**Background**
We supply garden machines to a large tool brand that sells them under its own name and reopens the price every year. Its range lacks a robotic lawn mower for family gardens: a battery machine that mows inside a buried wire loop and returns by itself to a charging station, which is part of the delivery. It sells in the middle price class, so cost matters in every piece. We plan 20,000 a year.

**Goals**
- Keep a lawn of 800 m² short with daily work.
- Cut 200 mm wide, with the cutter turning at 2,500 rpm.
- Let the owner set the cut by hand at least from 25 to 50 mm, in steps of 10 mm or finer.
- Climb 20 degrees on grass.
- Run 2.5 hours on a charge at a mean draw of 35 W, in the brand's 20 V class.
- Dock unaided when it arrives up to 8 mm off the station's centre line.
- Let the owner change blades and battery with hand tools.

**Constraints**
- Mower: at most 650 x 400 x 270 mm, to pass garden gates and low shrubs, and 9.5 kg, to be carried by one person.
- Station with the mower in it: at most 750 x 450 mm of ground.
- The station takes the brand's charger, 21 V and 3 A with a 4 mm round lead, and the two bare ends of the loop wire, which the owner connects without opening anything.
- Outdoors all season, in sun, rain, dust and clippings. Mower IP45, since owners will hose it; station IPX4.
- Safety to EN 50636-2-107: manual stop, response to lifting and to obstacles, and no reach to the blades.

The designer's answer:

**What the lawn asks of the machine**

The hardest steady load is the slope. At the 9.5 kg limit the mower weighs 93 N. On 20 degrees, with a rolling resistance of 0.15 on grass, it needs 93 x (0.34 + 0.14) = 45 N at the ground. The other cases are a collision at full speed, a root under the blades, a hose, and an owner who lifts the machine while it cuts.

**Where a 200 mm cut fits**

Two driven wheels at the tail steer by their difference in speed, and a caster carries the nose. One caster on the centre line gives three points of support, which all stay on uneven ground; two casters would rock.

The disc could sit on the axle line, which shortens the mower. But the two gearmotors lie there end to end, with 10 mm between them. The cutter's housing is 73 mm across, so the wheels would move out by 63 mm in all and the width would grow from 348 to 411 mm, over the limit of 400. The disc therefore stands 169 mm ahead of the axle. The caster's swivel is another 167 mm ahead, which leaves about 3 mm between the swinging wheel and the blade guard. This row sets the length. The battery goes behind the axle, where it loads the driven wheels.

**Drive and wheel bearings**

Wheels of 99 mm radius turn the 45 N into 45 x 0.099 / 2 = 2.2 N m each. The 20 V gearmotors, with a three-stage reduction of 100:1, give 2.5 N m steadily and 4.5 N m at peak. At 40 rpm the mower runs 0.41 m/s.

The wheel's middle lies 42.5 mm outside the outer bearing, and the bearings are 12.5 mm apart. With half the weight on one wheel, the outer one carries 47 x 55 / 12.5 = 207 N and the inner one 160 N. A 6901 and a 6801, with static ratings of about 1,460 and 915 N, take that more than five times over, and the gearbox is spared the moment. A cross pin carries the torque into the wheel.

**Cutting without a gearbox, and without fingers**

The cutter motor drives the disc directly: at 2,500 rpm and 100 mm radius the tips run at 26 m/s. Rigid blades would pass every stone's blow to the shaft, so three small blades swing on shoulder screws and fold back.

A guard travels with the disc. Its skirt hangs 15 mm below the blades at every height, which a skirt on the chassis could not do. At the highest cut, 50 mm, its hem is 35 mm above the ground; a skirt of 6 mm and a cut of 60 would leave 54 mm open to a foot. At the lowest cut it is 10 mm up, where it just clears the station's 8 mm edge and flattens more grass. Ahead, 19 slots of 7 mm let the grass in. The teeth between them can meet a root with both wheels pushing, 2 x 2.5 / 0.099 = 50 N steadily and 91 N at peak torque, so each is 8 mm wide and 4.2 mm deep, with a gusset to the roof. 91 N at the tip, 18 mm below the gusset, gives 91 x 18 / (8 x 4.2 x 4.2 / 6) = 70 MPa, and moist glass-filled PA6 bears about 100. Teeth 4 mm wide would see 139 MPa, and blades and caster leave no room for deeper ones.

**Setting the height**

Raising the whole chassis would also move the charging contacts, by 25 mm, out of reach of a station whose contacts enter a mouth 23 mm high. So only the cutter moves. A knob turns a barrel cam with two stairs: five level treads, 36 degrees and 6.25 mm apart, from 25 to 50 mm of cut. A screw thread would lift as well, but it would hold the cutter down. On the cam it merely rests, under a light spring, and rides up over a bump, still by 8 mm at the highest setting.

**One dry box under a loose shell**

The electronics sit in a tub with a lid. A silicone seal 3 mm high lies in a groove 2.4 mm deep, and 14 screws stand at most 99 mm apart. Lip seals close the wheel shafts, a bellows the moving cutter, and an O-ring the height spindle. The stop button works through two magnets and Hall sensors, so it needs no hole.

Contact strips round the nose would feel obstacles only where they are fitted, and would need cables. Instead the whole shell floats on four sprung posts, 4 mm lengthways and 3 mm sideways, and carries magnets over sensors under the lid. At the end of the float, rubber rims meet cups on the lid, so the post springs don't take the collision. For lifting, a spring pushes the caster's stem down 5 mm, and a magnet on it leaves its sensor.

**Energy and docking**

Ten 18650 cells of 3.5 Ah, five in series and two in parallel, hold 10 x 3.6 x 3.5 = 126 Wh. The controller ends the charge at 4.1 V a cell, which spares the cells but fills them only to about 80 %, or 101 Wh. The charger does that in about two hours. Cells of 2.5 Ah cost less, but 80 % of their 90 Wh is enough for only 2.1 hours.

The station has a wedge-shaped tongue, 44 mm wide at its tip, and the mower's nose a mouth of 66 mm. They find each other from 11 mm to either side. Two sprung pins in the tongue then meet two nickel-plated brass studs. Loop terminal and charger lead enter on the tower's outer face.

**Tooling for 20,000 a year**

This volume pays for injection moulds, so plastic pieces gather as many functions as the draw allows: bosses, ribs, guides and motor sockets are part of the tub. Most walls are 2 to 3.5 mm, with draft. Both wheels come from one mould, as do both motor flanges, both halves of the battery case and all four post heads.

The sunlit skins of mower and tower are ASA, the station plate is black PP. Tub and wheels are PP with 30 % glass, which is cheap and takes up no water. Guard, disc, spindle, caster fork and posts are glass-filled PA6, which is tougher and costs more. The cam is acetal, because it slides. Blades are stamped from 420 stainless steel, hardened and ground; the charging studs, the stop button's pivot and the caster's stem and axle are headed. Motors, bearings, cells and standard seals and screws are bought.

**Leads, assembly and service**

The shell has no lead. The cutter's lead is slack enough for its travel, and the leads to lid and battery have loops, so that either part comes away before it is unplugged.

The tub is filled first: contacts, caster, cam, cutter module, bellows, drives and boards. The lid follows at the lowest cut, where pointed fingers on the cam find flared slots in the spindle. Then come handle, battery, wheels, guard and disc, and the shell snaps on last. A blade needs one hexagon key. The battery comes out from below, behind eight cover screws and a bracket with two.

**Check against the brief**

- 800 m²: to be tested. It sweeps 0.41 x 0.2 x 3,600, about 300 m² an hour, before overlap.
- Cut of 200 mm at 2,500 rpm: met.
- Height: met, 25 to 50 mm in steps of 6.25.
- 20 degrees: met for torque. Grip on wet grass is to be tested. So is the lift sensor: near 24 degrees the caster carries an estimated 2.5 N, and 2.25 N are needed to keep its stem home.
- 2.5 hours: met by estimate with new cells, 101 / 35 = 2.9 hours, and to be tested. Once they have lost 13 % it falls short, so their cycle life has to be checked. The price is dearer cells, and a pack that, above 100 Wh, ships as fully regulated dangerous goods.
- Docking 8 mm off centre: met by geometry, 11 mm; the steering along the loop is to be tested.
- Blades and battery with hand tools: met.
- Mower size: met, about 560 x 350 x 232 mm. Mass: met by estimate, 8.2 kg, or 9.5 kg with the station.
- Ground for the station: met, about 660 x 406 mm with the mower and the charger's lead.
- Charger and loop wire: met, by a grommet for the charger's 4 mm lead, which is plugged in before the tower is closed, and a two-pole spring terminal for the loop wire, reached from outside.
- IP45 and IPX4: to be tested. The weak spot is the cutter shaft, where the motor's own sealed bearing is the only barrier.
- EN 50636-2-107: to be tested. The weak spots are the highest cut, where the guard's hem hangs 35 mm above the ground, which the standard's probes must still confirm, and the comb's teeth. They bear the wheels' peak push, but a root met at full speed strikes harder than that, and is to be tested. The mower brings 9.5 x 0.41² / 2 = 0.8 J, and one tooth takes up less than 0.1 J before it sees 100 MPa, so the guard's mount must be made to yield to the rest, and that worked out before release. A lift by the carry handle, at the tail, leaves the caster loaded; there the tilt sensor must stop the blades, at an angle still to be set.
- Price: not costed; pieces, moulds and assembly must be, before the design is released.

One trade-off stays. The blades end 74 mm inside the wheels' outer faces, so a strip along a wall remains uncut.

design.py (build123d, millimetres) builds the pieces and their assembly, and ends with product, the parts list, where each made piece names the folder of its shop programs. Its other words: bodies: what moves as one, the first standing still; joins: how the copies of a body hold; joints: a tree, each at 0 in the pose drawn; after: joints that move first; holds_by: the pair that keeps a setting, or hand, or load; lifts_off: kept on by its weight, or free to be pulled out; stops: copies that meet at the end of a range; loops: pins that close a linkage; followers: pushed along until they touch; springs: their two ends; cables: drawn only; order: each copy with the way it comes from, and how far; show: about six seconds of the product at work; comes_out: pulls right out; flexes: a piece that bends as the hinge; bends: pressed aside as the other moves; yearly: how many are made in a year; spec: the ratings, loads, sizes and flows of such a product; turn: leaves its place by turning; drives: what moves each axis. Part 1 of 3:

FILE: design.py
"""Robotic lawn mower, 20 V, 200 mm cut, standing in its charging station. x runs to the tail; the drive axle is at x = 0."""
import functools
import math

from build123d import *


WALL, TUB_WALL, SHELL_WALL, COVER_WALL, TOWER_WALL = 3, 3.5, 3.3, 2.8, 2.5
GROUND = 8  # the studs of the station's plate, on which the wheels stand
SIDES = (-1, 1)

# Shell: its crease lines, half of each, from the middle of the nose to the middle of the tail
SHELL_FOOT = [(-409, 0), (-403, 38), (-387, 76), (-358, 118), (-327, 150), (-305, 162), (-280, 166), (-235, 166), (-190, 165), (-148, 163), (-118, 153),
              (-95, 152), (-30, 140), (37, 125), (100, 122), (135, 116), (149, 90), (155, 0)]
SHOULDER = [(-397, 0, 146), (-392, 35, 146), (-377, 70, 147), (-349, 109, 149), (-320, 139, 151), (-300, 151, 153), (-277, 156, 155), (-233, 157, 158), (-188, 156, 161), (-146, 154, 165), (-120, 146, 166),
            (-95, 145, 170), (-30, 134, 172), (37, 119, 175), (92, 114, 176), (122, 109, 177), (132, 85, 177), (137, 0, 177)]
DECK_EDGE = [(-391, 0, 156), (-386, 32, 156), (-373, 62, 157), (-346, 100, 162), (-317, 130, 166), (-297, 142, 169), (-275, 147, 174), (-232, 147, 184), (-188, 144, 197), (-160, 142, 206), (-145, 141, 210),
             (-93, 142, 211), (-30, 131, 211), (37, 116, 209), (88, 109, 207), (117, 103, 207), (127, 82, 207), (131, 0, 208)]
DECK_INNER = [(-368, 0, 164), (-365, 20, 164), (-357, 39, 168), (-338, 55, 178), (-312, 66, 188), (-292, 74, 194), (-270, 83, 199), (-228, 99, 206), (-188, 112, 210), (-161, 120, 212), (-145, 124, 213),
              (-93, 124, 214), (-30, 112, 214), (37, 100, 212), (80, 90, 211), (100, 82, 211), (106, 68, 212), (108, 0, 212)]
WELL_TOP = [(-248, 0, 208), (-247, 12, 208), (-244, 23, 208), (-239, 32, 209), (-232, 40, 210), (-223, 46, 211), (-212, 50, 213), (-194, 53, 215), (-172, 55, 218), (-152, 56, 220), (-138, 57, 221),
            (-90, 58, 223), (-30, 57, 223), (12, 56, 222), (34, 55, 220), (41, 53, 219), (44, 46, 219), (44, 0, 219)]
WELL_LOW = [(-226, 0), (-225, 9), (-223, 17), (-220, 25), (-215, 32), (-208, 38), (-200, 42), (-187, 45), (-170, 46), (-152, 47), (-138, 48),
            (-90, 49), (-30, 50), (8, 50), (23, 50), (28, 48), (30, 42), (30, 0)]
SHELL_CORNERS = (10, 14, 16)  # the columns at which the lines break
FOOT_Z, WELL_Z = 45, 201
WELL_WINDOW = [(-223, 16, 20), (-204, 39, 20), (-150, 44, 0), (-50, 48, 0), (27, 48, 6)]
SKIRT_FOOT = [(-391, 78), (-365, 120), (-332, 153), (-308, 166), (-280, 171), (-235, 171), (-190, 170), (-148, 168), (-112, 156)]
SKIRT_TOP = [(-389, 80, 78), (-363, 119, 78), (-331, 152, 77), (-307, 165, 77), (-280, 170, 80), (-235, 169, 89), (-190, 167, 99), (-148, 164, 109), (-112, 153, 117)]
SKIRT_ROOT = [(-379, 76, 83), (-350, 111, 85), (-320, 142, 85), (-301, 154, 85), (-278, 158, 88), (-235, 158, 98), (-190, 157, 108), (-148, 155, 117), (-112, 146, 123)]
SPAT = [[(-180, 165, 46), (-96, 173, 46), (-96, 140, 46), (-180, 140, 46)], [(-179, 163, 80), (-96, 171, 85), (-96, 141, 85), (-179, 141, 80)], [(-178, 148, 94), (-96, 148, 94), (-96, 142, 94), (-178, 142, 94)]]
FENDER = [([(-101, 153, 150), (-90, 158, 150), (-74, 161, 150), (-43, 162, 150), (-6, 158, 150), (37, 151, 150)], (98, 98, 98, 98, 98, 98), (150,) * 6),
          ([(-99, 151, 195), (-88, 156, 204), (-74, 159, 213), (-43, 160, 225), (-6, 156, 230), (34, 149, 226)], (118, 113, 108, 103, 101, 100), (188, 193, 198, 204, 205, 203)),
          ([(-95, 145, 208), (-86, 149, 219), (-73, 151, 228), (-42, 151, 238), (-6, 147, 240), (24, 141, 236)], (137, 136, 134, 130, 126, 123), (208, 217, 225, 236, 240, 237))]
WING = [[(107, 170, 90), (123, 169, 90), (152, 66, 90), (143, 50, 90), (107, 50, 90)], [(108, 169, 124), (122, 168, 124), (151, 67, 124), (141, 54, 124), (108, 54, 124)],
        [(111, 158, 131), (119, 157, 131), (142, 70, 131), (136, 61, 131), (111, 61, 131)]]
SHELL_HEM = [(-430, 64), (-385, 63), (-315, 58), (-116, 59)]
ARCH = [(-115, 100), (-114, 118), (-112, 135), (-107, 154), (-98, 174), (-74, 197), (-43, 213), (-6, 221), (42, 222)]
SPAT_EAR, EAR_Y = [(-118, 92, 0), (-102, 58, 0), (-90, 58, 0), (-90, 92, 0)], 166
ARCH_TAIL = [(37, 197), (66, 190), (88, 171), (100, 146), (105, 124), (106, 100)]
TAIL_HEM = [(113, 100), (118, 108), (180, 108)]
ARCH_Y = 119
NOSE_DENT = [(89, -409, -402, 34, 46), (105, -389, -384, 34, 66), (137, -385, -378, 45, 78), (185, -378, -370, 57, 92)]  # height, depth at middle and corner, half widths inside and outside
SLOT = [(39, 102, 7), (50, 137, 0), (61, 185, 0)]
SLOT_TOP, SLOT_BACK = 137, -366
TAIL_PANEL = [(141, 139.6, 135.6, 74), (177, 135.2, 132.6, 63), (203, 134, 132, 55)]  # height, depth at middle and corner, half width
TAIL_STEP, TAIL_STEP_Z = [(92, 113.4), (122, 108.5), (131.8, 85)], 170  # the line round each tail corner; its ledge faces up

# Silver cover: foot, edge, ridge, rim and lip lines, from the nose to a tail
COVER_LINES = [
    [(-402, 0, 128), (-399, 25, 128), (-387, 51, 128), (-362, 65, 152), (-335, 77, 168), (-283, 96, 183), (-222, 118, 196), (-150, 139, 202), (-93, 142, 203), (-30, 131, 202), (37, 115, 200), (85, 108, 198), (130, 100, 198)],
    [(-400, 0, 158), (-396, 24, 158), (-384, 47, 161), (-361, 59, 172), (-334, 69, 184), (-281, 89, 200), (-220, 112, 212), (-149, 134, 218), (-92, 137, 220), (-30, 126, 221), (37, 111, 220), (85, 104, 219), (130, 96, 219)],
    [(-394, 0, 165), (-390, 21, 166), (-380, 39, 170), (-359, 49, 181), (-333, 57, 193), (-280, 75, 210), (-220, 96, 223), (-148, 113, 233), (-90, 115, 238), (-30, 107, 240), (37, 95, 240), (85, 85, 238), (130, 75, 235)],
    [(-257, 0, 216), (-256, 12, 216), (-253, 24, 216), (-248, 35, 217), (-239, 45, 219), (-221, 54, 222), (-189, 60, 226), (-138, 64, 231), (-86, 65, 233), (-30, 64, 233), (37, 62, 230), (85, 61, 227), (130, 60, 224)],
    [(-250, 0, 200), (-249, 11, 200), (-246, 22, 200), (-242, 32, 201), (-234, 41, 203), (-218, 49, 206), (-188, 55, 210), (-138, 59, 213), (-86, 60, 214), (-30, 59, 214), (37, 57, 210), (85, 56, 205), (130, 55, 198)]]
COVER_TAIL = [(-420, 100, 0), (126, 100, 0), (117, 222, 0), (88, 254, 0), (-420, 254, 0)]
COVER_CROWN = (6.5, 6, 5, 3, 1.5, 1, 1, 1.5, 2, 2, 2, 1.5, 1.5)  # its rise between ridge and rim
COVER_PLAN = [(-420, 170, 0), (64, 170, 0), (123, 83, 0), (84, 48, 0)]
COVER_GAP = 0.3
COVER_SCREWS = [(-322, 26, 176), (-205, 84, 207), (-110, 90, 215), (0, 82, 215), (82, 76, 209)]
BADGE = (-315, 21, 80, 0.5)

# Drive wheels
WHEEL_R, TREAD_R, CAP_R, LUGS, SPOKES = 99, 89, 84.5, 24, 5
AXLE_Z, WHEEL_Y, WHEEL_W = GROUND + WHEEL_R, 151, 46
WHEEL_TURN = 70  # the spoke at the top, from +x
PETAL = [(24, 5.5, 2), (51, 14.5, 20), (76, 11.5, 1.5)]
VEE = [(28, 4, 2), (52, 9, 0), (75, 16, 1.5)]
CAP_SCREW_R, CAP_FLOOR, WEB = 58, 15.5, 1.8  # WEB: half the thickness of the wheel's disc
SHAFT_D, PIN_D, PIN_Y, SHAFT_KEY = 12, 4, 124, (5, 8)  # SHAFT_KEY: the flat at its end, from the axis, and its length

TUB = [(-352, 36, 10), (-318, 44, 20), (-278, 88, 25), (96, 88, 18)]
RIM_Z, RIM_W, TRAY_Z, BAY_Z, BAY_X, LID_Z, CONSOLE_Z = 146, 7, 100, 52, -58, 156, 195
BAY_RAMP = (26, 22)  # run and rise of the belly's front edge
SEAL_AT, SEAL_W, SEAL_DEPTH, FLANGE_T = 2.2, 3.6, 2.4, 4.2
LID_SCREWS = [(-340.5, 49.5), (-297, 83), (-215, 98.5), (-130, 98.5), (-48, 98.5), (48, 98.5), (106.5, 26)]
TRAY_RIBS, BAY_RIBS = (-262, -76), (-20, 36, 66)
CONSOLE = [(-227, 24, 20), (-200, 66, 20), (36, 66, 10)]
SOCKET_Y, SOCKET_D, FLANGE, FLANGE_SCREWS, GEARBOX_PCD = 98, 49.4, (62, 60), (49, 47), 36
HANDLE_SCREW, HANDLE_Z, HANDLE_GRIP = (108, 48), (84, 106), 16  # HANDLE_GRIP: the depth of the screw's hole
CONTACT_Y, CONTACT_Z, CONTACT_X, NOSE_X, NOSE_ROOT, NOSE_MOUTH = 17, 120, (-353, -347), -378, -338, (66, 23)
CONTACT_HEAD, CONTACT_NECK, CONTACT_LENGTH, CONTACT_SEAL = (10, 2.5), 5.5, 12.5, 1.1  # CONTACT_SEAL: the depth of the O-ring's seat
TERMINAL_T = 0.8

# Battery: ten 18650 cells, upright in a case behind the axle
CELL_PITCH, CELL_D, CELL_L, CELL_SHOULDER, STRIP_T, HOLDER_T, HOLDER_TAB = 19.6, 18.4, 65, 63.8, 0.2, 8, 6.7
PACK_X, PACK_SIZE, PACK_WALL, PACK_PAD, PACK_SOCKET = 50, (53, 108), 2, (30, 60), (11, 10, 9)
PACK_H = CELL_L + 2 * (STRIP_T + PACK_WALL)
BMS_WIDTH, BMS_AT = 30, 23.2  # the protection board's back, ahead of the middle of the cells
FOAM_T, FOAM_FITTED = 3, 2  # the pad over the pack, and the cover's gasket
CELL_Z, BATTERY_BAY, BATTERY_TOP = BAY_Z + PACK_H / 2, [size + 1.8 for size in PACK_SIZE], BAY_Z + PACK_H + FOAM_FITTED
GASKET_WINDOW, GASKET_W = [(2, 40, 4), (42, 67, 4), (58, 67, 4), (78, 55, 4)], 6
BATTERY_SCREWS, BATTERY_COVER_T, BRACKET_Y, BRACKET_T = [(-8.5, 26), (16, 62), (56, 77.5), (88.5, 32)], 4.2, 60, 1.2
USB_AT, USB_BODY = (12, 26), (16, 8)

# Boards: middle, size, height of the underside, screws about the middle (for the nose board, their own x and y)
BOARD_T = 1.6
MAIN_X, MAIN_SIZE, MAIN_Z, MAIN_SCREWS = 18, (134, 150), 131, (120, 136)
PANEL_X, PANEL_SIZE, PANEL_Z, PANEL_SCREWS = -66, (100, 120), 183.5, (90, 84)
NOSE_BOARD_X, NOSE_SIZE, NOSE_Z, NOSE_SCREWS = -311, (68, 56), 134, [(-318, -22), (-318, 22), (-283, 0)]
LOOP_X, LOOP_SIZE, LOOP_Z, LOOP_SCREWS = -428, (100, 56), 76, (90, 46)
MAIN_PLUGS = {"left motor": (-58, -48), "charge": (-58, -35), "battery": (-58, -12), "cutter motor": (-58, 12), "nose": (-58, 30), "right motor": (-58, 48), "display": (7, 24), "usb": (-1, 68)}
PANEL_PLUGS, NOSE_PLUG = {"main": (46, 0), "rain": (46, 24)}, (30, 15)
LOOP_PLUGS = {"supply": (-34, -12), "loop": (0, -16), "contacts": (0, 18)}

# Cutter, drawn at 37.5 mm cut, the middle click
CUT_X, BLADE_Z, CUT_R, BLADE_R, DISC_R, BLADES = -169, GROUND + 37.5, 100, 76, 88, 3
BLADE = (35, 18, 0.6)
HUB_Z, HUB_PCD, CUP_Z, CUP_H, CUP_R, LUG_R = BLADE_Z + 10, 30, BLADE_Z + 26, 82, 36.6, 5
MOTOR_PCD, MOTOR_D, MOTOR_L, GUARD_SCREW_R, SHAFT_FLAT, HUB_SET_Z = 32, 50, 55, 29.5, 3.3, 9
DOME_Z, DOME_R, GUIDE_Z, BELLOWS_SCREW_R, BELLOWS_SCREWS = 120, 64, (105, 184), 58.5, 8
LIFT, FLOAT, KNOB_TURN, CLICKS = 25, 8, 144, 5
CAM_R, CAM_TREAD, FINGER_ANGLE = (40.5, 44.3), (2.2, 0.8), 16  # a tread reaches so many degrees uphill and downhill of its click
GUARD_HEM, COMB = BLADE_Z - 15, (7, 8.2, 19)  # width, pitch in degrees and number of the slots that let the grass in
TOOTH_SWELL, TOOTH_GUSSET = 0.8, (24, 3, 2)  # what the teeth add to each face of the skirt; their gussets' reach, height over the blades and thickness
SPINDLE_Z, SPINDLE_R, SPINDLE_HEX, STOP_PEG_R, STOP_PEG_D = 186, 48, 12, 30, 7
DETENT_AT = (CUT_X + 24, 55)

# Console
KNOB_D, KNOB_H, KNOB_LOBES = 63, 23, 6
KNOB_SEAT, KNOB_GRIP, KNOB_SEAL, FILM_T, KEY_D = CONSOLE_Z + 8, 4, 1.1, 0.2, 14
LCD_X, LCD_SIZE, KEY_X, KEY_YS, KEYPAD_X, KEYPAD_SIZE = -97, (22, 56), -71, (-27, -9, 9, 27), -88, (56, 84)
PANE_SIZE, PANE_T = [size + 5 for size in LCD_SIZE], 1
STOP_PIVOT, STOP_TRAVEL, STOP_SPRING_X, STOP_MAGNET, STOP_LUG_Y = (0, 204), 7, -15, (-37, 12, CONSOLE_Z + 0.05), 36
GUTTER_X, GUTTER_W, GUTTER_Z = -40, 20, CONSOLE_Z - 5  # across the console, under the stop button's front
RAIN_AT, VENT_AT, BUMP_AT = (21, 8), (60, 0), (-52, 60)
POSTS, POST_SCREW, BALL_Z = [(-250, 66), (66, 60)], 23, LID_Z + 33
POST_LEAN, POST_ROOF, TETHER_PLAY = 9, 7, 1.5  # 4 mm of float at the ball, the height at which the tether hooks, and the shell's lift until it does

# Caster
CASTER_X, TRAIL, CASTER_R, CASTER_W, CASTER_DROP = -336, 18, 37, 36, 5
CASTER_BOSS, CASTER_BEARING_Z = (97, 120), 12

# Charging station
PLATE = [(-492, 203, 18), (124, 203, 14)]
PLATE_Z, RAMP_X, LANE_Y = 6, 88, 42
PLINTH = [(-491, 160, 30), (-334, 160, 32), (-334, 96, 24), (-400, 60, 25)]
PLINTH_Z = 39
PEG_XS, PEG_Y = (-467, -204, 58), 178
CLEAT_XS, CLEAT_YS = (-246, -108), (114, 140)
STUD_X, STUD_Y, STUD_PITCH, STUD_COUNT = -51, 118, (12.75, 14), (14, 6)
TOWER_X, TOWER_LEAN, TOWER_Y, SHOULDER_Z, HUMP_Y = -487, 0.055, (149, 141), 143, 57
TOWER_BACK = [(-410, 5), (-411, 39), (-415, 150), (-414, 174), (-382, 196), (-397, 222)]
TOWER_CAP, TOWER_CAP_D, TOWER_RIBS = (-445, 112), 54, 36
TOWER_SCREWS, TOWER_SEAT = [(120, 58), (120, 118), (38, 160)], -458
FOOT_SCREWS, FOOT_T = [(-401, 140), (-401, 86), (-450, 108)], 2.6
FOOT_RIBS = (77, 98, 122)
TERMINAL_X, TERMINAL_Z, LATCH_AT, LEAD_AT = -471, 69, (-431, 55), (46, 55)
TERMINAL_SEAT, TERMINAL_SCREW_Y = TERMINAL_X + 10, 18
LATCH_WINDOW, LATCH_Y, FLANK_LEAN = (11, 14), 145.9, 4.2  # LATCH_Y: the inside of the hood's flank
SHELTER, SHELTER_X = [(58, 20, 0), (58, 132, 8), (0, 145, 20), (-58, 132, 8), (-58, 20, 0)], -446  # roof and cheeks round the loop board
LEAD_X = TOWER_X + 0.5 + TOWER_LEAN * (LEAD_AT[1] - PLINTH_Z)
TONGUE_X, TONGUE, TONGUE_WEDGE = -359, (44, 17), (22, 30)  # the tongue that enters the nose slot: its tip, and the length and angle of its flanks
BARREL_D, BARREL_L, PLUNGER_TRAVEL = 5, 18, 2  # spring pins, drawn at half their stroke


def both(half):
    """A closed outline from its half on +y, anticlockwise."""
    return [(p[0], -p[1], *p[2:]) for p in half] + [p for p in half[::-1] if p[1]]


def pairs(spots):
    return [(p[0], side * p[1], *p[2:]) for p in spots for side in SIDES]


def grid(size, x=0, y=0):
    return [(x + i * size[0] / 2, y + j * size[1] / 2) for i in SIDES for j in SIDES]


def polar(r, angle):
    return r * math.cos(math.radians(angle)), r * math.sin(math.radians(angle))


def ring_of(r, count, start=0, x=0):
    return [(x + u, v) for u, v in (polar(r, start + 360 * k / count) for k in range(count))]


def rect(length, width, r=0, x=0, y=0):
    return [(x + i * length / 2, y + j * width / 2, r) for i, j in ((-1, -1), (1, -1), (1, 1), (-1, 1))]


def lean(height, draft):
    return abs(height) * math.tan(math.radians(draft))


def outline(corners, inset=0, place=lambda u, v: (u, v, 0)):
    """A wire through corners (u, v, radius), set in by inset."""
    points = [Vector(*c[:2]) for c in corners]
    hand = math.copysign(1, sum(a.cross(b).Z for a, b in zip(points, points[1:] + points[:1])))
    runs = []
    for k, p in enumerate(points):
        a, b = (p - points[k - 1]).normalized(), (points[(k + 1) % len(points)] - p).normalized()
        turn = math.atan2(a.cross(b).Z, a.dot(b))
        p = p + Vector(0, 0, hand).cross(a + b) * (inset / (1 + a.dot(b)))
        r = corners[k][2] and max(corners[k][2] - inset * hand * math.copysign(1, turn), 0.3)
        back = r * math.tan(abs(turn) / 2)
        runs.append([p - a * back, p + (b - a).normalized() * (r / math.cos(turn / 2) - r), p + b * back] if r else [p])
    runs, edges = [[Vector(place(p.X, p.Y)) for p in run] for run in runs], []
    for run, ahead in zip(runs, runs[1:] + runs[:1]):
        if len(run) > 1:
            edges.append(Edge.make_three_point_arc(*run))
        edges.append(Edge.make_line(run[-1], ahead[0]))
    return Wire(edges)


def stack(corners, levels):
    """One outline at levels (z, inset), joined by ruled faces."""
    return Solid.make_loft([outline(corners, inset, lambda u, v: (u, v, z)) for z, inset in levels], ruled=True)


def prism(corners, z0, z1, draft=1, inset=0):
    """The outline at z0, narrowing toward z1 by the draft."""
    if not draft:
        return Solid.extrude(Face(outline(corners, inset, lambda u, v: (u, v, z0))), (0, 0, z1 - z0))
    return stack(corners, [(z0, inset), (z1, inset + lean(z1 - z0, draft))])


def across(corners, y0, y1, inset=0):
    """A side view (x, z, radius), run along y."""
    return Solid.extrude(Face(outline(corners, inset, lambda u, v: (u, y0, v))), (0, y1 - y0, 0))


def spun(profile):
    """A profile (r, z) or (r, z, corner radius), turned about z."""
    return Solid.revolve(Face(outline([(*p, 0)[:3] for p in profile], 0, lambda u, v: (u, 0, v))), 360, Axis.Z)


def peg(d, z0, z1, draft=1):
    """A round of diameter d at z0, narrowing toward z1 by the draft."""
    return spun([(0, z0), (d / 2, z0), (d / 2 - lean(z1 - z0, draft), z1), (0, z1)])


def tube(outer, inner, z0, z1, draft=1):
    """A ring wall with its root at z0, thinning toward z1."""
    t = lean(z1 - z0, draft)
    return spun([(inner / 2, z0), (outer / 2, z0), (outer / 2 - t, z1), (inner / 2 + t, z1)])


def rib(a, b, z0, z1, thick=1.6, draft=0.6):
    """A rib from a to b with its root at z0."""
    run = Vector(*b) - Vector(*a)
    return Pos(*a) * Rot(0, 0, math.degrees(math.atan2(run.Y, run.X))) * prism(rect(run.length, thick, 0, run.length / 2), z0, z1, draft)


def pilot(screw_d, z0, z1):
    """The cored hole for a thread-forming screw, from its mouth at z0."""
    way, r = math.copysign(1, z1 - z0), 0.4 * screw_d
    return spun([(0, z0 - way), (r + 0.4, z0 - way), (r + 0.4, z0), (r, z0 + way * 0.6), (r - lean(z1 - z0, 0.5), z1), (0, z1)])


def at(spots, shape):
    return [Pos(*spot) * shape for spot in spots]


def left_and_right(shape):
    return [shape, shape.mirror(Plane.XZ)]


def curve(points, even=False):
    points = [Vector(p) for p in points]
    if len(points) == 2:
        return Edge.make_line(*points)
    steps = [1 if even else (b - a).length ** 0.7 for a, b in zip(points, points[1:])]
    return Edge.make_spline(points, parameters=[sum(steps[:k]) / sum(steps) for k in range(len(points))])


def sewn(faces):
    return Solid(Shell(faces)).fix()


def skin(rings, corners=None, ridge=False):
    """A solid of ruled panels between closed crease lines, which break at corners. ridge: the last line is closed from its first side to its third."""
    count = len(rings[0])
    corners = list(corners or range(count))
    spans = [range(a, b + 1) for a, b in zip(corners, corners[1:] + [corners[0] + count])]
    edges = [[curve([ring[k % count] for k in span]) for span in spans] for ring in rings]
    faces = [Face.make_surface_from_curves(a, b) for low, high in zip(edges, edges[1:]) for a, b in zip(low, high)]
    top = Face.make_surface_from_curves(edges[-1][0], curve([rings[-1][k % count] for k in spans[2]][::-1])) if ridge else Face(Wire(edges[-1]))
    return sewn([Face(Wire(edges[0])), *faces, top])


def behind(net, wall, closed=True):
    """The net of points one wall behind a net of crease lines, mitred at the creases."""
    net, rows, count = [[Vector(p) for p in line] for line in net], len(net), len(net[0])

    def facing(i, j, di, dj):
        return ((net[i][(j + dj) % count] - net[i][j]) * dj).cross((net[i + di][j] - net[i][j]) * di).normalized()

    def moved(i, j):
        normals = [facing(i, j, di, dj) for di in SIDES for dj in SIDES if 0 <= i + di < rows and (closed or 0 <= j + dj < count)]
        shift = Vector()
        for _ in range(6):
            shift += sum((n * (-wall - n.dot(shift)) for n in normals), Vector()) / len(normals)
        return net[i][j] + shift

    return [[moved(i, j) for j in range(count)] for i in range(rows)]


def level(line, z):
    return [(*tuple(p)[:2], z) for p in line]


def panelled(rings, wall, corners=None, ridge=False, top=-1):
    """skin(), or with a wall the room inside it, open below."""
    if not wall:
        return skin(rings, corners, ridge)
    turn = sum(Vector(a).cross(Vector(b)).Z for a, b in zip(rings[0], rings[0][1:] + rings[0][:1]))
    inner = behind(rings, math.copysign(wall, turn))
    last = [(p.X, p.Y, q[2] + top * wall) for p, q in zip(inner[-1], rings[-1])]
    return skin([level(inner[0], rings[0][0][2] - 2), *inner[1:-1], last], corners, ridge)


def along_x(shape, y=0, z=0):
    """A shape built along z, laid along x."""
    return Pos(0, y, z) * Plane.YZ.location * shape


def along_y(shape, x=0, z=0):
    """A shape built along z, laid along y."""
    return Pos(x, 0, z) * Rot(-90, 0, 0) * shape


def tower(spots, z0, z1, root):
    """Hollow pillars for a board's screws: their outsides, and the hollows under them."""
    neck = z1 - 11
    outside = spun([(0, z0), (root / 2, z0), (4.6, neck), (3.3, neck + 2), (3.1, z1), (0, z1)])
    return at(spots, outside), at(spots, spun([(0, z0 - 4), (root / 2 - 2, z0 - 4), (2.6, neck - 0.5), (0, neck - 0.5)]))


# ---------------------------------------------------------------- floating shell

def nose_dent(wall):
    """The bevelled frame round the charging slot."""
    rings = [[(x1 + wall, -y0 - 0.8 * wall, z - wall), (x0 + wall, 0, z - wall), (x1 + wall, y0 + 0.8 * wall, z - wall), (-414, y1 + 1.4 * wall, z - wall), (-414, -y1 - 1.4 * wall, z - wall)] for z, x0, x1, y0, y1 in NOSE_DENT]
    return skin(rings, (0, 2, 3, 4))


@functools.cache
def shell_body(wall=0):
    """The outside of the shell, or with a wall its inside."""
    low = level(WELL_LOW, WELL_Z)
    step = [(0.75 * a[0] + 0.25 * b[0], 0.75 * a[1] + 0.25 * b[1], 0.45 * a[2] + 0.55 * b[2]) for a, b in zip(WELL_TOP, low)]
    lines = [both(line) for line in (level(SHELL_FOOT, FOOT_Z), SHOULDER, DECK_EDGE, DECK_INNER, WELL_TOP, step, low)]
    corners = [*SHELL_CORNERS, *(len(lines[0]) - k for k in SHELL_CORNERS[::-1])]
    inside = lambda z, y: [(-118, y, z), (-370, y - 30, z)]
    skirt = [level(SKIRT_FOOT, FOOT_Z - 1) + inside(FOOT_Z - 1, 70), SKIRT_TOP + inside(100, 71), SKIRT_ROOT + inside(110, 72), [(x + 8 * (x < -290), y - 6, 134) for x, y, _ in SKIRT_ROOT] + inside(134, 73)]
    fender = [outer + [(p[0], y, z) for p, y, z in zip(outer, ys, zs)][::-1] for outer, ys, zs in FENDER]
    with BuildPart() as body:
        add(panelled(lines, wall, corners))
        add(left_and_right(panelled(skirt, wall, (0, 8, 9, 10))))
        add(left_and_right(panelled(SPAT, wall)))
        add(left_and_right(panelled(fender, wall, (0, 5, 6, 11), ridge=True)))
        add(left_and_right(panelled(WING, wall)))
        add(nose_dent(wall), mode=Mode.SUBTRACT)
        add(tail_panel(wall), mode=Mode.SUBTRACT)
    return body.part.solid()


def tail_panel(wall):
    """The sunk field for the rating plate. Inside, it keeps its full width, to leave the core."""
    widths = [(y, y + wall + (TAIL_PANEL[0][3] - y + lean(z - TAIL_PANEL[0][0], 2)) * bool(wall)) for z, _, _, y in TAIL_PANEL]
    lines = [(z - wall, x0 - wall, x0 - wall - (x0 - x1) * (wide / y) ** 2, wide) for (z, x0, x1, _), (y, wide) in zip(TAIL_PANEL, widths)]
    return skin([[(x1, -y, z), (x0, 0, z), (x1, y, z), (160, y + 14, z), (160, -y - 14, z)] for z, x0, x1, y in lines], (0, 2, 3, 4))


def side_view(runs, y0, y1):
    """A closed side view of lines and splines (x, z), run along y."""
    runs = [[(x, y0, z) for x, z in run] for run in runs]
    joins = [[a[-1], b[0]] for a, b in zip(runs, runs[1:] + runs[:1])]
    return Solid.extrude(Face(Wire([curve(run) for pair in zip(runs, joins) for run in pair if len(run) > 1])), (0, y1 - y0, 0))


@functools.cache
def under_shell():
    """All that lies under the shell's hem and in its wheel arches."""
    floor, single = [[(TAIL_HEM[-1][0], 0)], [(SHELL_HEM[0][0], 0)]], lambda points: [[p] for p in points]
    with BuildPart() as below:
        add(side_view([*single(SHELL_HEM), ARCH[:6], ARCH_TAIL, *single(TAIL_HEM), *floor], -230, 230))
        add(left_and_right(side_view([[(ARCH[4][0] + 3, 170)], [(ARCH[4][0] + 1, ARCH[4][1]), *((x - 1, z + 1) for x, z in ARCH[5:])], [(ARCH[-1][0] + 1, 140)], [(-60, 140)]], ARCH_Y, 229)))
        add(left_and_right(prism(rect(26, 80, 0, -111, EAR_Y + 36), 280, SHELL_HEM[-1][1], 1)), mode=Mode.SUBTRACT)
        add(at(pairs(POSTS[1:]), peg(23, BALL_Z - 4, 200, 0)), mode=Mode.SUBTRACT)  # the tubes of the rear sockets hang below the arches
    return below.part.solid()


def nose_slot():
    return Solid.extrude(Face(outline([(-y, z, r) for y, z, r in SLOT[::-1]] + SLOT, 0, lambda u, v: (-425, u, v))), (SLOT_BACK + 425, 0, 0))


def screw_cups():
    """The seats in the shell's roof for the silver cover's bosses."""
    return at(pairs(COVER_SCREWS), peg(10, 30, 0, 1))


def well_window():
    return prism(both(WELL_WINDOW), WELL_Z + 4, WELL_Z - 8, 3)


@functools.cache
def shell_room():
    """The inside, less the screw seats, the tubes for the four sockets and the bosses of the bump magnets."""
    socket = spun([(8, BALL_Z - 3), (10, BALL_Z - 3), (10.5, 225), (7.6, 225), (8, BALL_Z + 7)])
    magnet = spun([(3.1, WELL_Z - 3), (4.8, WELL_Z - 3), (5.1, 230), (2.2, 230), (2.5, WELL_Z), (3.05, WELL_Z)])
    with BuildPart() as room:
        add(shell_body(SHELL_WALL))
        add(at(pairs(COVER_SCREWS), peg(14.4, 20, -WALL, 1)) + at(pairs(POSTS), socket) + at(pairs([BUMP_AT]), magnet), mode=Mode.SUBTRACT)
        add(at(pairs(COVER_SCREWS), peg(4, -4, 0, 0)))
    return room.part


def tail_step():
    (x0, y0), _, (x1, y1) = TAIL_STEP
    ring_at = lambda rise: level([(x - lean(rise, 1), y - lean(rise, 1)) for x, y in TAIL_STEP] + [(x1 + 12, y1 - 3), (x1 + 12, y0 + 12), (x0 - 3, y0 + 12)], TAIL_STEP_Z + rise)
    return skin([ring_at(0), ring_at(22)], (0, 2, 3, 4, 5))


@functools.cache
def shell_outside():
    return shell_body() - [*screw_cups(), nose_slot(), well_window(), *left_and_right(across(SPAT_EAR, EAR_Y - 1.5, 180)), *left_and_right(tail_step())]


def make_shell():
    with BuildPart() as shell:
        add(shell_outside())
        add([shell_room(), under_shell()], mode=Mode.SUBTRACT)
    return shell.part


@functools.cache
def cover_body(wall=0):
    """The outside of the silver cover, or with a wall its inside."""
    crown = [tuple((Vector(a) + Vector(b)) / 2 + Vector(0, 0, rise)) for a, b, rise in zip(*COVER_LINES[2:4], COVER_CROWN)]
    lines = [half[:0:-1] + [(x, -y, z) for x, y, z in half] for half in (*COVER_LINES[:3], crown, *COVER_LINES[3:])]
    if wall:
        lines = [[(140 if p.X > 120 else p.X, p.Y, p.Z - 2 * (k in (0, 5))) for p in line] for k, line in enumerate(behind(lines, wall, closed=False))]
    foot, edge, ridge, crown, rim, lip = [curve(line, even=True) for line in lines]
    faces = [Face.make_surface_from_curves(a, b) for a, b in ((foot, edge), (edge, ridge), (rim, lip), (lip, foot))] + list(Shell.make_loft([Wire([e]) for e in (ridge, crown, rim)]).faces())
    tail_x = lines[0][0][0]
    ends = [Face(wire) for wire in Wire.combine([e for face in faces for e in face.edges() if e.bounding_box().min.X > tail_x - 0.1])]
    with BuildPart() as body:
        add(sewn(faces + ends))
        add(across(COVER_TAIL, -200, 200, wall), mode=Mode.INTERSECT)
        add(stack(both(COVER_PLAN), [(110, wall - 9), (215, wall), (250, wall + 4)]), mode=Mode.INTERSECT)
    return body.part.solid()


@functools.cache
def under_cover():
    with BuildPart() as below:
        add(Pos(0, 0, COVER_GAP) * shell_body())
        add(prism(rect(700, 460, 0, -140), 20, SLOT_TOP, 0))
        add(at(pairs(COVER_SCREWS), peg(8.6, 30, 0, 0.5)), mode=Mode.SUBTRACT)
    return below.part.solid()


@functools.cache
def cover_room():
    with BuildPart() as room:
        add(cover_body(COVER_WALL))
        add(at(pairs(COVER_SCREWS), peg(7.6, 32, -0.5, 0.5) - pilot(3.5, 0, 33)), mode=Mode.SUBTRACT)
    return room.part


@functools.cache
def cover_outside():
    x, length, width, depth = BADGE
    return cover_body() - (prism(rect(length, width, 6, x), 215, 180, 1) - Pos(0, 0, -depth) * cover_body())


def make_silver_cover():
    with BuildPart() as cover:
        add(cover_outside())
        add([cover_room(), under_cover()], mode=Mode.SUBTRACT)
    return cover.part


# ---------------------------------------------------------------- sealed chassis

def under_ramp(wall=0):
    run, rise = BAY_RAMP
    return across([(BAY_X + run, BAY_Z, 0), (BAY_X, BAY_Z + rise, 0), (BAY_X - 20, BAY_Z + rise, 0), (BAY_X - 20, BAY_Z - 10, 0), (BAY_X + run, BAY_Z - 10, 0)], -100, 100, -wall)


def tub_body(wall=0):
    """The tub's outside, or with a wall its inside: a shallow tray over the cutter and a deep bay between the wheels."""
    with BuildPart() as body:
        add(prism(both(TUB), RIM_Z + wall, BAY_Z + wall, 1, wall))
        add(prism(rect(400, 300, 0, BAY_X - 200), BAY_Z - 1, TRAY_Z + wall, 1, -wall - 1), mode=Mode.SUBTRACT)
        add(Pos(CUT_X, 0) * peg(2 * (DOME_R + wall) + 0.8, TRAY_Z - 1, DOME_Z + wall), mode=Mode.SUBTRACT)
        add([under_ramp(wall), prism(rect(*BATTERY_BAY, 5, PACK_X), BAY_Z - 1, BATTERY_TOP + wall, 0.6, -wall)], mode=Mode.SUBTRACT)
    return body.part.solid()


def motor_socket():
    """The gearmotor's seat, along z from the tub's wall: a tube, and four screw bosses tied to it."""
    root = TUB[-1][1] - 2
    with BuildPart() as socket:
        add(peg(SOCKET_D + 7.2, root, SOCKET_Y))
        add(at(grid(FLANGE_SCREWS), peg(8.6, root, SOCKET_Y)))
        add([rib((0, 0), spot, root, SOCKET_Y - 1, 2.6) for spot in grid(FLANGE_SCREWS)])
    return socket.part.solid()


def socket_holes():
    ring_seat = spun([(0, 82), (SOCKET_D / 2 - 0.1, 82), (SOCKET_D / 2, SOCKET_Y - 2.7), (26.1, SOCKET_Y - 2.7), (26.1, SOCKET_Y - 0.4), (26.5, SOCKET_Y), (26.5, SOCKET_Y + 1), (0, SOCKET_Y + 1)])
    return [ring_seat, *at(grid(FLANGE_SCREWS), pilot(4.2, SOCKET_Y, SOCKET_Y - 11))]


def bellows_screws(x=0):
    return ring_of(BELLOWS_SCREW_R, BELLOWS_SCREWS, 180 / BELLOWS_SCREWS, x)


def nut_pocket():
    """About a charging contact, inside the nose wall: its terminal and nut drop in from above, and the cheeks keep the nut from turning."""
    face, floor, top = CONTACT_X[1], TRAY_Z + TUB_WALL - 1, CONTACT_Z + 4
    with BuildPart() as pocket:
        add(prism(rect(3.28, 11.7, 0, face - 1.5), floor, top + 2, 0.5))
        add([rib((face - 1, side * 4.65), (face + 6, side * 4.65), floor, top, 2.4, 0.5) for side in SIDES])
        add(rib((face + 5.1, -5), (face + 5.1, 5), floor, top, 1.8, 0.5) - prism(rect(4, 4.8, 0, face + 5.1), top + 1, CONTACT_Z - 2.4))
        add(rib((face - 1, 0), (face + 5, 0), floor, CONTACT_Z - 4.1, 1.8))
    return pocket.part.solid()


def nose_cave():
    """The inside of the hood, flared at its mouth, with a flat seat for each contact."""
    seats = [along_x(peg(13, CONTACT_X[1], CONTACT_X[0]), side * CONTACT_Y, CONTACT_Z) for side in SIDES]
    return along_x(stack(rect(*NOSE_MOUTH, 3), [(NOSE_X - 1, -2), (NOSE_X + 1, 0), (CONTACT_X[1], 0.5)]), 0, CONTACT_Z) - tub_body() - seats


def make_tub():
    board_posts, board_hollows = tower(grid(MAIN_SCREWS, MAIN_X), BAY_Z + 1, MAIN_Z, 14)
    nose_posts, nose_hollows = tower(NOSE_SCREWS, TRAY_Z + 1, NOSE_Z, 10.6)
    under, tray, bay, side_y = RIM_Z - FLANGE_T, TRAY_Z + TUB_WALL, BAY_Z + TUB_WALL, TUB[-1][1] - TUB_WALL
    bay_screws, seat = pairs(BATTERY_SCREWS + [(PACK_X, BRACKET_Y)]), HANDLE_Z[1]
    with BuildPart() as tub:
        add(tub_body())
        add(stack(both(TUB), [(under - 0.3, 1), (under + 0.3, -RIM_W + 0.1), (RIM_Z, -RIM_W)]))
        add(at(pairs(LID_SCREWS), spun([(0, RIM_Z), (6.5, RIM_Z), (6.4, RIM_Z - 3), (4.3, RIM_Z - 3), (4, RIM_Z - 17), (0, RIM_Z - 17)])))
        # the handle's pillars enter its top, which also bears on three gussets round each
        add(at(pairs([HANDLE_SCREW]), spun([(0, RIM_Z), (8, RIM_Z), (7.9, RIM_Z - 3), (4.8, RIM_Z - 3), (4.4, seat - 0.5), (4, seat - 1), (0, seat - 1)])))
        add([rib((x, y), end, RIM_Z, seat, 3) for x, y in pairs([HANDLE_SCREW]) for end in ((TUB[-1][0] - 2, y - 9), (TUB[-1][0] - 2, y + 9), (x + 13, y))])
        add(left_and_right(along_y(motor_socket(), 0, AXLE_Z)))
        add(along_x(prism(rect(*NOSE_MOUTH, 3), NOSE_ROOT, NOSE_X, 1, -WALL), 0, CONTACT_Z))  # hood over the charging contacts
        add(tub_body(TUB_WALL), mode=Mode.SUBTRACT)
        add(nose_cave(), mode=Mode.SUBTRACT)
        add(at(pairs([(0, CONTACT_Y)]), nut_pocket()))
        # guide for the motor cup; its slots hold the lugs until the cup meets the spindle
        add(Pos(CUT_X, 0) * spun([(0, GUIDE_Z[0]), (39.8, GUIDE_Z[0]), (40, DOME_Z), (40.2, DOME_Z + TUB_WALL), (39.6, GUIDE_Z[1]), (0, GUIDE_Z[1])]))
        add(Pos(CUT_X, 0) * peg(2 * CUP_R + 1.3, GUIDE_Z[1] + 1, GUIDE_Z[0] - 1, 0.5), mode=Mode.SUBTRACT)
        add(prism(rect(100, 2 * LUG_R + 1.4, 0, CUT_X), GUIDE_Z[1] + 1, DOME_Z + 7, 0.5), mode=Mode.SUBTRACT)
        add(at(bellows_screws(CUT_X), peg(6.4, DOME_Z + 1, DOME_Z + 10)))
        add(Pos(CASTER_X, 0) * spun([(0, CASTER_BOSS[0]), (8.7, CASTER_BOSS[0]), (8.8, TRAY_Z + 1), (8.4, CASTER_BOSS[1]), (0, CASTER_BOSS[1])]))
        # ribs in the tray and the bay
        add([rib(polar(7.5, a), polar(24, a), tray - 1, tray + 10, 2.4).moved(Pos(CASTER_X, 0)) for a in (0, 90, 270)])
        add([rib((CUT_X + x, y), (CUT_X + 1.85 * x, 1.85 * y), tray - 1, tray + 10, 2.4) for x, y in ring_of(DOME_R + 1.5, 4, 45)])
        add([rib((x, -side_y - 1), (x, side_y + 1), tray - 1, tray + 10, 2.4) for x in TRAY_RIBS] + [rib((-300, y), (CUT_X - 55, y), tray - 1, tray + 9, 2.4) for y in (-36, 36)])
        add([rib((x, side * (BATTERY_BAY[1] / 2 + 1)), (x, side * (side_y + 1)), bay - 1, bay + 28, 2.6) for x in BAY_RIBS[1:] for side in SIDES])
        add(rib((BAY_RIBS[0], -side_y - 1), (BAY_RIBS[0], side_y + 1), bay - 1, bay + 14, 2.6))
        add(at(bay_screws, peg(7.4, BAY_Z + 1, BAY_Z + 14)) + [post - under_ramp(1) for post in board_posts] + nose_posts)
        add(board_hollows + nose_hollows, mode=Mode.SUBTRACT)
        add(seal_groove(), mode=Mode.SUBTRACT)
        add([side for hole in socket_holes() for side in left_and_right(along_y(hole, 0, AXLE_Z))], mode=Mode.SUBTRACT)
        add([along_x(peg(CONTACT_NECK + 0.3, -360, CONTACT_X[1] + 0.2, 0) + peg(9.4, -360, CONTACT_X[0] + CONTACT_SEAL, 0), side * CONTACT_Y, CONTACT_Z) for side in SIDES], mode=Mode.SUBTRACT)
        add(Pos(CASTER_X, 0) * peg(11.93, CASTER_BOSS[0] - 1, CASTER_BOSS[1] + 1, 0), mode=Mode.SUBTRACT)
        add(prism(rect(20, 16, 3, PACK_X - BATTERY_BAY[0] / 2 - 7), BAY_Z - 1, CELL_Z + 8), mode=Mode.SUBTRACT)  # way for the battery's plug
        add(prism(rect(*USB_BODY[::-1], 1, *USB_AT), BAY_Z - 1, bay + 1, 0.5), mode=Mode.SUBTRACT)
        add(at(pairs(LID_SCREWS), pilot(4.2, RIM_Z, RIM_Z - 14.5)), mode=Mode.SUBTRACT)
        add(at(pairs([HANDLE_SCREW]), pilot(4.2, seat - 1, seat + HANDLE_GRIP) + peg(4.8, RIM_Z + 1, seat + HANDLE_GRIP - 1, 0.5)), mode=Mode.SUBTRACT)
        add(at(bay_screws, pilot(3.5, BAY_Z, BAY_Z + 12)) + at(bellows_screws(CUT_X), pilot(2.9, DOME_Z, DOME_Z + 8)), mode=Mode.SUBTRACT)
        add(at(grid(MAIN_SCREWS, MAIN_X), pilot(2.9, MAIN_Z, MAIN_Z - 9.5)) + at(NOSE_SCREWS, pilot(2.9, NOSE_Z, NOSE_Z - 9.5)), mode=Mode.SUBTRACT)
    return tub.part


def seal_groove():
    return prism(both(TUB), RIM_Z + 1, RIM_Z - SEAL_DEPTH, 1, -SEAL_AT - SEAL_W / 2) - prism(both(TUB), RIM_Z - SEAL_DEPTH - 1, RIM_Z + 2, 1, -SEAL_AT + SEAL_W / 2)


def make_lid_seal():
    """3 high in a groove 2.4 deep."""
    with BuildPart() as seal:
        add(stack(both(TUB), [(0, -SEAL_AT - 1.2), (2.2, -SEAL_AT - 1.15), (3, -SEAL_AT - 0.5)]))
        add(stack(both(TUB), [(0, -SEAL_AT + 1.2), (2.2, -SEAL_AT + 1.15), (3, -SEAL_AT + 0.5)]), mode=Mode.SUBTRACT)
    return seal.part


def post_screws():
    return [(x + side * POST_SCREW, y) for x, y in pairs(POSTS) for side in SIDES]


def panel_screws():
    return grid(PANEL_SCREWS, PANEL_X)


def gutter(wall=0):
    """Open at both ends, so that water and grit leave from under the stop button."""
    return prism(rect(GUTTER_W, 160, 0, GUTTER_X), CONSOLE_Z + 1, GUTTER_Z - wall, 2, -wall)


def make_lid():
    ceiling, pivot_x, pivot_z = CONSOLE_Z - WALL, *STOP_PIVOT
    with BuildPart() as lid:
        add(prism(both(TUB), RIM_Z, RIM_Z + 3, 1, -RIM_W))
        add(at(pairs(LID_SCREWS), peg(13, RIM_Z, RIM_Z + 3)))
        add(prism(both(TUB), RIM_Z + 1, LID_Z, 3, 2.6))
        add(stack(both(TUB), [(RIM_Z + 1, TUB_WALL + 0.3), (RIM_Z - 5.5, TUB_WALL + 0.45), (RIM_Z - 7.5, TUB_WALL + 1.2)]))  # lip that locates it in the tub before the spindle meets the cam
        add(stack(both(CONSOLE), [(LID_Z - 1, -2.5), (CONSOLE_Z - 2, -0.5), (CONSOLE_Z, 1.5)]))
        add(prism(both(TUB), RIM_Z - 8, LID_Z - WALL, 1.5, 5.7), mode=Mode.SUBTRACT)
        add(stack(both(CONSOLE), [(LID_Z - 4, 0.4), (ceiling - 1, 2.4), (ceiling, 3.4)]) - gutter(2.5), mode=Mode.SUBTRACT)
        add(gutter(), mode=Mode.SUBTRACT)
        add(at(post_screws(), peg(6.4, LID_Z - 1, LID_Z - 10)) + at(panel_screws(), peg(6.6, ceiling + 1, PANEL_Z + BOARD_T)))
        # bearing and end stop of the height spindle, bosses of the detent
        add(Pos(CUT_X, 0) * spun([(0, ceiling - 2), (11, ceiling - 2), (11.1, ceiling + 1), (9.6, CONSOLE_Z - 0.5), (9.5, CONSOLE_Z + 1.5), (0, CONSOLE_Z + 1.5)]))
        add(Pos(CUT_X - STOP_PEG_R, 0) * tube(STOP_PEG_D, 2.8, ceiling + 1, SPINDLE_Z + 0.5, 0.7))
        add(at([DETENT_AT, (DETENT_AT[0] + 9, DETENT_AT[1])], peg(6.4, ceiling + 1, SPINDLE_Z + 2)))
        # lugs and spring seat of the stop button
        add(at(pairs([(pivot_x, STOP_LUG_Y + 1.8)]), stack(rect(10, 3.6), [(CONSOLE_Z - 1, -0.1), (pivot_z + 4, 0.1)])))
        add(Pos(STOP_SPRING_X, 0) * tube(10, 6.4, CONSOLE_Z - 1, CONSOLE_Z + 5))
        add(along_y(peg(PIVOT_D - 0.05, -45, 45, 0), *STOP_PIVOT), mode=Mode.SUBTRACT)
        add(Pos(CUT_X, 0) * spun([(0, ceiling - 3), (8.8, ceiling - 3), (8.25, ceiling - 1.4), (8.25, ceiling + 0.2), (7.2, ceiling + 0.2), (7.2, CONSOLE_Z + 3), (0, CONSOLE_Z + 3)]), mode=Mode.SUBTRACT)  # the O-ring's seat, with its lead-in
        add(prism(rect(*KEYPAD_SIZE, 6, KEYPAD_X), CONSOLE_Z + 1, CONSOLE_Z - FILM_T, 3, -0.4), mode=Mode.SUBTRACT)
        add(prism(rect(*LCD_SIZE, 5, LCD_X), CONSOLE_Z + 1, ceiling - 1, 1), mode=Mode.SUBTRACT)
        add(prism(rect(*PANE_SIZE, 7, LCD_X), CONSOLE_Z + 1, CONSOLE_Z - FILM_T - PANE_T, 1, -0.3), mode=Mode.SUBTRACT)  # rebate for the window
        add(at([(KEY_X, y) for y in KEY_YS], peg(KEY_D, CONSOLE_Z + 1, ceiling - 1)) + at(pairs([RAIN_AT]), peg(3.3, CONSOLE_Z + 1, ceiling - 1, 0)), mode=Mode.SUBTRACT)
        add(at(pairs(LID_SCREWS), peg(4.8, RIM_Z - 1, RIM_Z + 4, 0)) + [Pos(*VENT_AT) * peg(4, LID_Z - 4, LID_Z + 1, 0)], mode=Mode.SUBTRACT)
        add(at(post_screws(), pilot(2.9, LID_Z, LID_Z - 8)) + at(panel_screws(), pilot(2.9, PANEL_Z + BOARD_T, ceiling + 1.6)), mode=Mode.SUBTRACT)
        add(at([DETENT_AT, (DETENT_AT[0] + 9, DETENT_AT[1])], pilot(2.2, SPINDLE_Z + 2, ceiling + 1)), mode=Mode.SUBTRACT)
        # ticks of the height scale
        add([Pos(CUT_X, 0) * Rot(0, 0, 180 + click_angle(k)) * prism(rect(5, 1.2, 0, 40), CONSOLE_Z + 1, CONSOLE_Z - 0.4, 0) for k in range(CLICKS)], mode=Mode.SUBTRACT)
    return lid.part


def click_angle(k):
    return KNOB_TURN * (k / (CLICKS - 1) - 0.5)


def make_keypad_film():
    with BuildPart() as film:
        with BuildSketch():
            RectangleRounded(*KEYPAD_SIZE, 6)
            with Locations((LCD_X - KEYPAD_X, 0)):
                RectangleRounded(LCD_SIZE[0] - 4, LCD_SIZE[1] - 4, 4, mode=Mode.SUBTRACT)
        extrude(amount=FILM_T)
    return film.part


def make_display_window():
    with BuildPart() as window:
        with BuildSketch():
            RectangleRounded(*PANE_SIZE, 7)
        extrude(amount=PANE_T)
    return window.part

def make_battery_cover():
    """Its rim seats on the tub, and sets the gasket's squeeze."""
    low, screws = BAY_Z - BATTERY_COVER_T, pairs([(PACK_X, BRACKET_Y)])
    with BuildPart() as cover:
        add(prism(both(GASKET_WINDOW), BAY_Z, low, 2, -GASKET_W - 3.5))
        add(at(pairs(BATTERY_SCREWS), peg(10, BAY_Z, low, 2)))
        add(at(screws, peg(15, low + 0.5, low - 2.4, 25)))  # domes over the bracket's screws
        add(prism(both(GASKET_WINDOW), BAY_Z + 1, BAY_Z - FOAM_FITTED, 2, -GASKET_W - 0.6), mode=Mode.SUBTRACT)
        add(at(screws, peg(10.5, BAY_Z - 1, low - 0.3, 20)), mode=Mode.SUBTRACT)
        add(at(pairs(BATTERY_SCREWS), peg(4, BAY_Z + 1, low - 1, 0.5)), mode=Mode.SUBTRACT)
    return cover.part


BRACKET = [(-20, 40, 4), (-7, BRACKET_Y + 6, 5), (7, BRACKET_Y + 6, 5), (20, 40, 4)]


def make_battery_bracket():
    with BuildPart() as bracket:
        add(prism(both(BRACKET), 0, BRACKET_T, 0))
        with Locations(*pairs([(0, BRACKET_Y)])):
            Hole(2)
    return bracket.part


def make_battery_gasket():
    with BuildPart() as gasket:
        add(prism(both(GASKET_WINDOW), 0, FOAM_T, 0, -GASKET_W))
        add(prism(both(GASKET_WINDOW), -1, FOAM_T + 1, 0), mode=Mode.SUBTRACT)
    return gasket.part


def make_battery_pad():
    return block(*PACK_PAD, FOAM_T, 3)


def socket_notch():
    """Half of the window for the pack's socket."""
    width, height, _ = PACK_SOCKET
    return prism(rect(6, width + 0.6, 0, 1 - PACK_SIZE[0] / 2), 3, -height / 2 - 0.2, 1)


def make_battery_case():
    """One of two like halves, z = 0 at the seam: a lip on one side of the rim enters the rebate on the other. It is drawn as welded, without its energy director."""
    plan, low, lip = rect(*PACK_SIZE, 6), -PACK_H / 2, PACK_WALL / 2
    half = lambda side, gap: prism(rect(80, 80, 0, 0, side * (40 + gap)), -3, 3, 0)
    with BuildPart() as case:
        add(prism(plan, 0, low, 0.6))
        add(prism(plan, 0, 1.4, 1, lip + 0.05) & half(1, 0.2))
        add(stack(plan, [(2, PACK_WALL - 0.03), (0, PACK_WALL), (low + PACK_WALL, PACK_WALL + lean(low + PACK_WALL, 0.6))]), mode=Mode.SUBTRACT)
        add([prism(plan, 0, -1.5, 1, lip - 0.05) & half(-1, 0), socket_notch()], mode=Mode.SUBTRACT)
    return case.part


def cell_spots():
    return [(CELL_PITCH * i, CELL_PITCH * j / 2) for i in range(-2, 3) for j in SIDES]


def make_cell_holder():
    """It fills the case's floor: a tab with two slotted posts takes the protection board, and four nubs leave room for the wires at the ends."""
    ring_d, end = CELL_PITCH + 2, 2.5 * CELL_PITCH
    front = (CELL_PITCH + ring_d) / 2 + HOLDER_TAB
    with BuildPart() as holder:
        add(at(cell_spots(), peg(ring_d, 0, HOLDER_T)))
        add(prism(rect(BMS_WIDTH, 14, 0, 0, front - 7), 0, 2))
        add([prism(rect(5, 9, 1.5, side * (BMS_WIDTH / 2 + 0.5), front - 4.5), 0, HOLDER_T) for side in SIDES])
        add([rib((i * end, j * CELL_PITCH / 2), (i * (end + 2.45), j * CELL_PITCH / 2), 0, HOLDER_T, 2, 1) for i in SIDES for j in SIDES])
        add(prism(rect(BMS_WIDTH + 0.6, 2, 0, 0, BMS_AT + BOARD_T / 2), HOLDER_T + 1, 2, 0.5), mode=Mode.SUBTRACT)
        add(at(cell_spots(), peg(CELL_D + 0.3, HOLDER_T + 1, -1, 0.7)), mode=Mode.SUBTRACT)
    return holder.part


STRIP_HOLE = 4


def strip_outline(columns):
    return rect(CELL_PITCH * (columns - 1) + 12, CELL_PITCH + 12, 2)


def strip(columns):
    with BuildPart() as plate:
        add(prism(strip_outline(columns), 0, STRIP_T, 0))
        Hole(STRIP_HOLE / 2)
    return plate.part


def make_series_strip():
    return strip(2)


def make_end_strip():
    return strip(1)


def make_carry_handle():
    low, high = HANDLE_Z
    x, y = HANDLE_SCREW
    plan = [(x - 9, y - 9, 7), (x - 9, y + 9, 7), (139, y + 9, 4), (139, -y - 9, 4), (x - 9, -y - 9, 7), (x - 9, -y + 9, 7), (125, -y + 9, 4), (125, y - 9, 4)]
    with BuildPart() as handle:
        add(prism(plan, low, high, 2))
        add([rib((137, v), (142, v), low, high - 1, 2.2) for v in (-51, 0, 51)] + [prism(rect(6, 104, 0, 139.5), low, low + 2.2)])
        add(prism(plan, low - 1, high - WALL, 2, WALL) - at(pairs([HANDLE_SCREW]), peg(13, high, high - WALL - 1)), mode=Mode.SUBTRACT)
        add(at(pairs([HANDLE_SCREW]), spun([(0, low), (2.3, low), (2.3, high - 1), (4.5, high - 1), (4.6, high + 1), (0, high + 1)])), mode=Mode.SUBTRACT)
    return handle.part


def make_charging_contact():
    """A hexagon screw, M4, driven from outside. Its neck is as long as the nose wall is thick, so that the nut clamps the terminal on metal."""
    (flats, height), neck = CONTACT_HEAD, CONTACT_X[0] - CONTACT_X[1]
    with BuildPart() as contact:
        with BuildSketch():
            RegularPolygon(flats / 2, 6, major_radius=False)
        extrude(amount=height)
        add(spun([(0, 0), (CONTACT_NECK / 2, 0), (CONTACT_NECK / 2, neck), (2, neck), (2, 0.5 - CONTACT_LENGTH), (1.6, -CONTACT_LENGTH), (0, -CONTACT_LENGTH)]))
    return contact.part


# ---------------------------------------------------------------- console

def knob_plan():
    lobe = [(KNOB_D / 2, -12, 2.5), (KNOB_D / 2, 12, 2.5), (21.5, 30, 7)]
    return [(*polar(r, a + 360 * k / KNOB_LOBES), round_) for k in range(KNOB_LOBES) for r, a, round_ in lobe]


def drive_hex(flats, z0, z1):
    """The spindle's end: a hexagon with one corner cut off, so that the knob goes on one way."""
    r = flats / math.sqrt(3)
    return prism([(r - 1, -1.73, 0), (r - 1, 1.73, 0), *((*polar(r, a), 0) for a in range(60, 360, 60))], z0, z1, 0.6)


def make_height_knob():
    seat = KNOB_SEAT - CONSOLE_Z - 1
    with BuildPart() as knob:
        add(spun([(0, 0), (36, 0), (35.95, 1.5), (33, 2.5), (0, 2.5)]))
        add(stack(knob_plan(), [(2, 0), (KNOB_H - 5, 0.5), (KNOB_H - 1.5, 2.2)]))
        add(stack([(*polar(r, a + 60 * k), 0) for k in range(KNOB_LOBES) for r, a in ((27, -7), (27, 7), (14, 30))], [(KNOB_H - 2, 0), (KNOB_H, 2)]))
        add(Pos(-35.5, 0) * prism([(-2.5, 0, 0), (2, -2.5, 0), (2, 2.5, 0)], 0, 2))  # pointer
        add(stack(knob_plan(), [(-1, 2.2), (KNOB_H - 6, 2.7), (KNOB_H - 3.6, 4)]), mode=Mode.SUBTRACT)
        add(peg(19, KNOB_H - 3, 1) - drive_hex(SPINDLE_HEX + 0.25, 0, KNOB_H - 3))
        add(peg(9.2, KNOB_H - 3, seat, 0.7))
        add(pilot(3.5, seat, KNOB_H - 3.5), mode=Mode.SUBTRACT)
    return knob.part


PIVOT_D, PIVOT_GRIP = 3, 43.1


def make_stop_pivot():
    """A headed pin, knurled where it stands in the first lug."""
    r = PIVOT_D / 2
    with BuildPart() as pivot:
        add(spun([(0, -PIVOT_GRIP - 1), (2.4, -PIVOT_GRIP - 1), (2.4, -PIVOT_GRIP), (r, -PIVOT_GRIP), (r, PIVOT_GRIP - 1.1), (r - 0.3, PIVOT_GRIP - 0.6), (0, PIVOT_GRIP - 0.6)]))
    return pivot.part


def make_stop_button():
    low = CONSOLE_Z + 4

    def cap(wall, under=0):
        levels = [(low - wall - under, -46, 13, 43, 5), (209 - wall / 3, -45.5, 12.5, 42.6, 5), (228 - wall / 2, -34, 2, 29, 4), (233 - wall, -27, -4, 24, 2)]
        half = lambda x0, x1, y, c: [(x0 + wall, y - c - 0.6 * wall), (x0 + c + 0.6 * wall, y - wall), (x1 - c - 0.6 * wall, y - wall), (x1 - wall, y - c - 0.6 * wall)]
        return skin([level(both(half(*row)), z) for z, *row in levels])

    def notch(wall):
        return prism(rect(20, 36, 3, 14), 236, 218 - wall, 2, -wall)

    with BuildPart() as button:
        add(cap(0) - notch(0))
        add(cap(2.2) - notch(2.2) - Pos(STOP_SPRING_X, 0) * tube(10, 6.4, 232, 225), mode=Mode.SUBTRACT)
        add([boss & cap(1, 4) for boss in at(pairs([STOP_MAGNET]), peg(9.6, 40, 0, 0.6))])  # they land in the gutter at the end of the stroke
        add(prism(rect(2.2, 40, 0, 11.9), low + 1, CONSOLE_Z))  # heel that the spring holds on the console
        add(prism(rect(2.2, 76, 0, -44.9), low + 1, CONSOLE_Z + 1))  # apron that sinks into the gutter
        add([bore & cap(2.2, 4) for bore in at(pairs([STOP_MAGNET]), spun([(0, -1), (3.1, -1), (3.05, 3), (2.6, 3), (2.3, 30), (0, 30)]))], mode=Mode.SUBTRACT)
        add(along_y(peg(PIVOT_D + 0.3, -45, 45, 0), *STOP_PIVOT), mode=Mode.SUBTRACT)
    return button.part


# ---------------------------------------------------------------- shell posts, with their boots

POST_BORE, POST_SPRING, BALL_D, BOOT_R = 10, (5, 20), 10, 7.1
BUFFER_R, SIDE_FLOAT, POST_CUP_H = 12.5, 3, 35
END_FLOAT = (BALL_Z - LID_Z - POST_ROOF) * math.sin(math.radians(POST_LEAN))
POST_CUP = rect(2 * (BUFFER_R + END_FLOAT), 2 * (BUFFER_R + SIDE_FLOAT), 15)


def cup_drains():
    return at(pairs([(0, BUFFER_R + SIDE_FLOAT + 1)]), prism(rect(6, 9), -1, WALL + 3, 3))
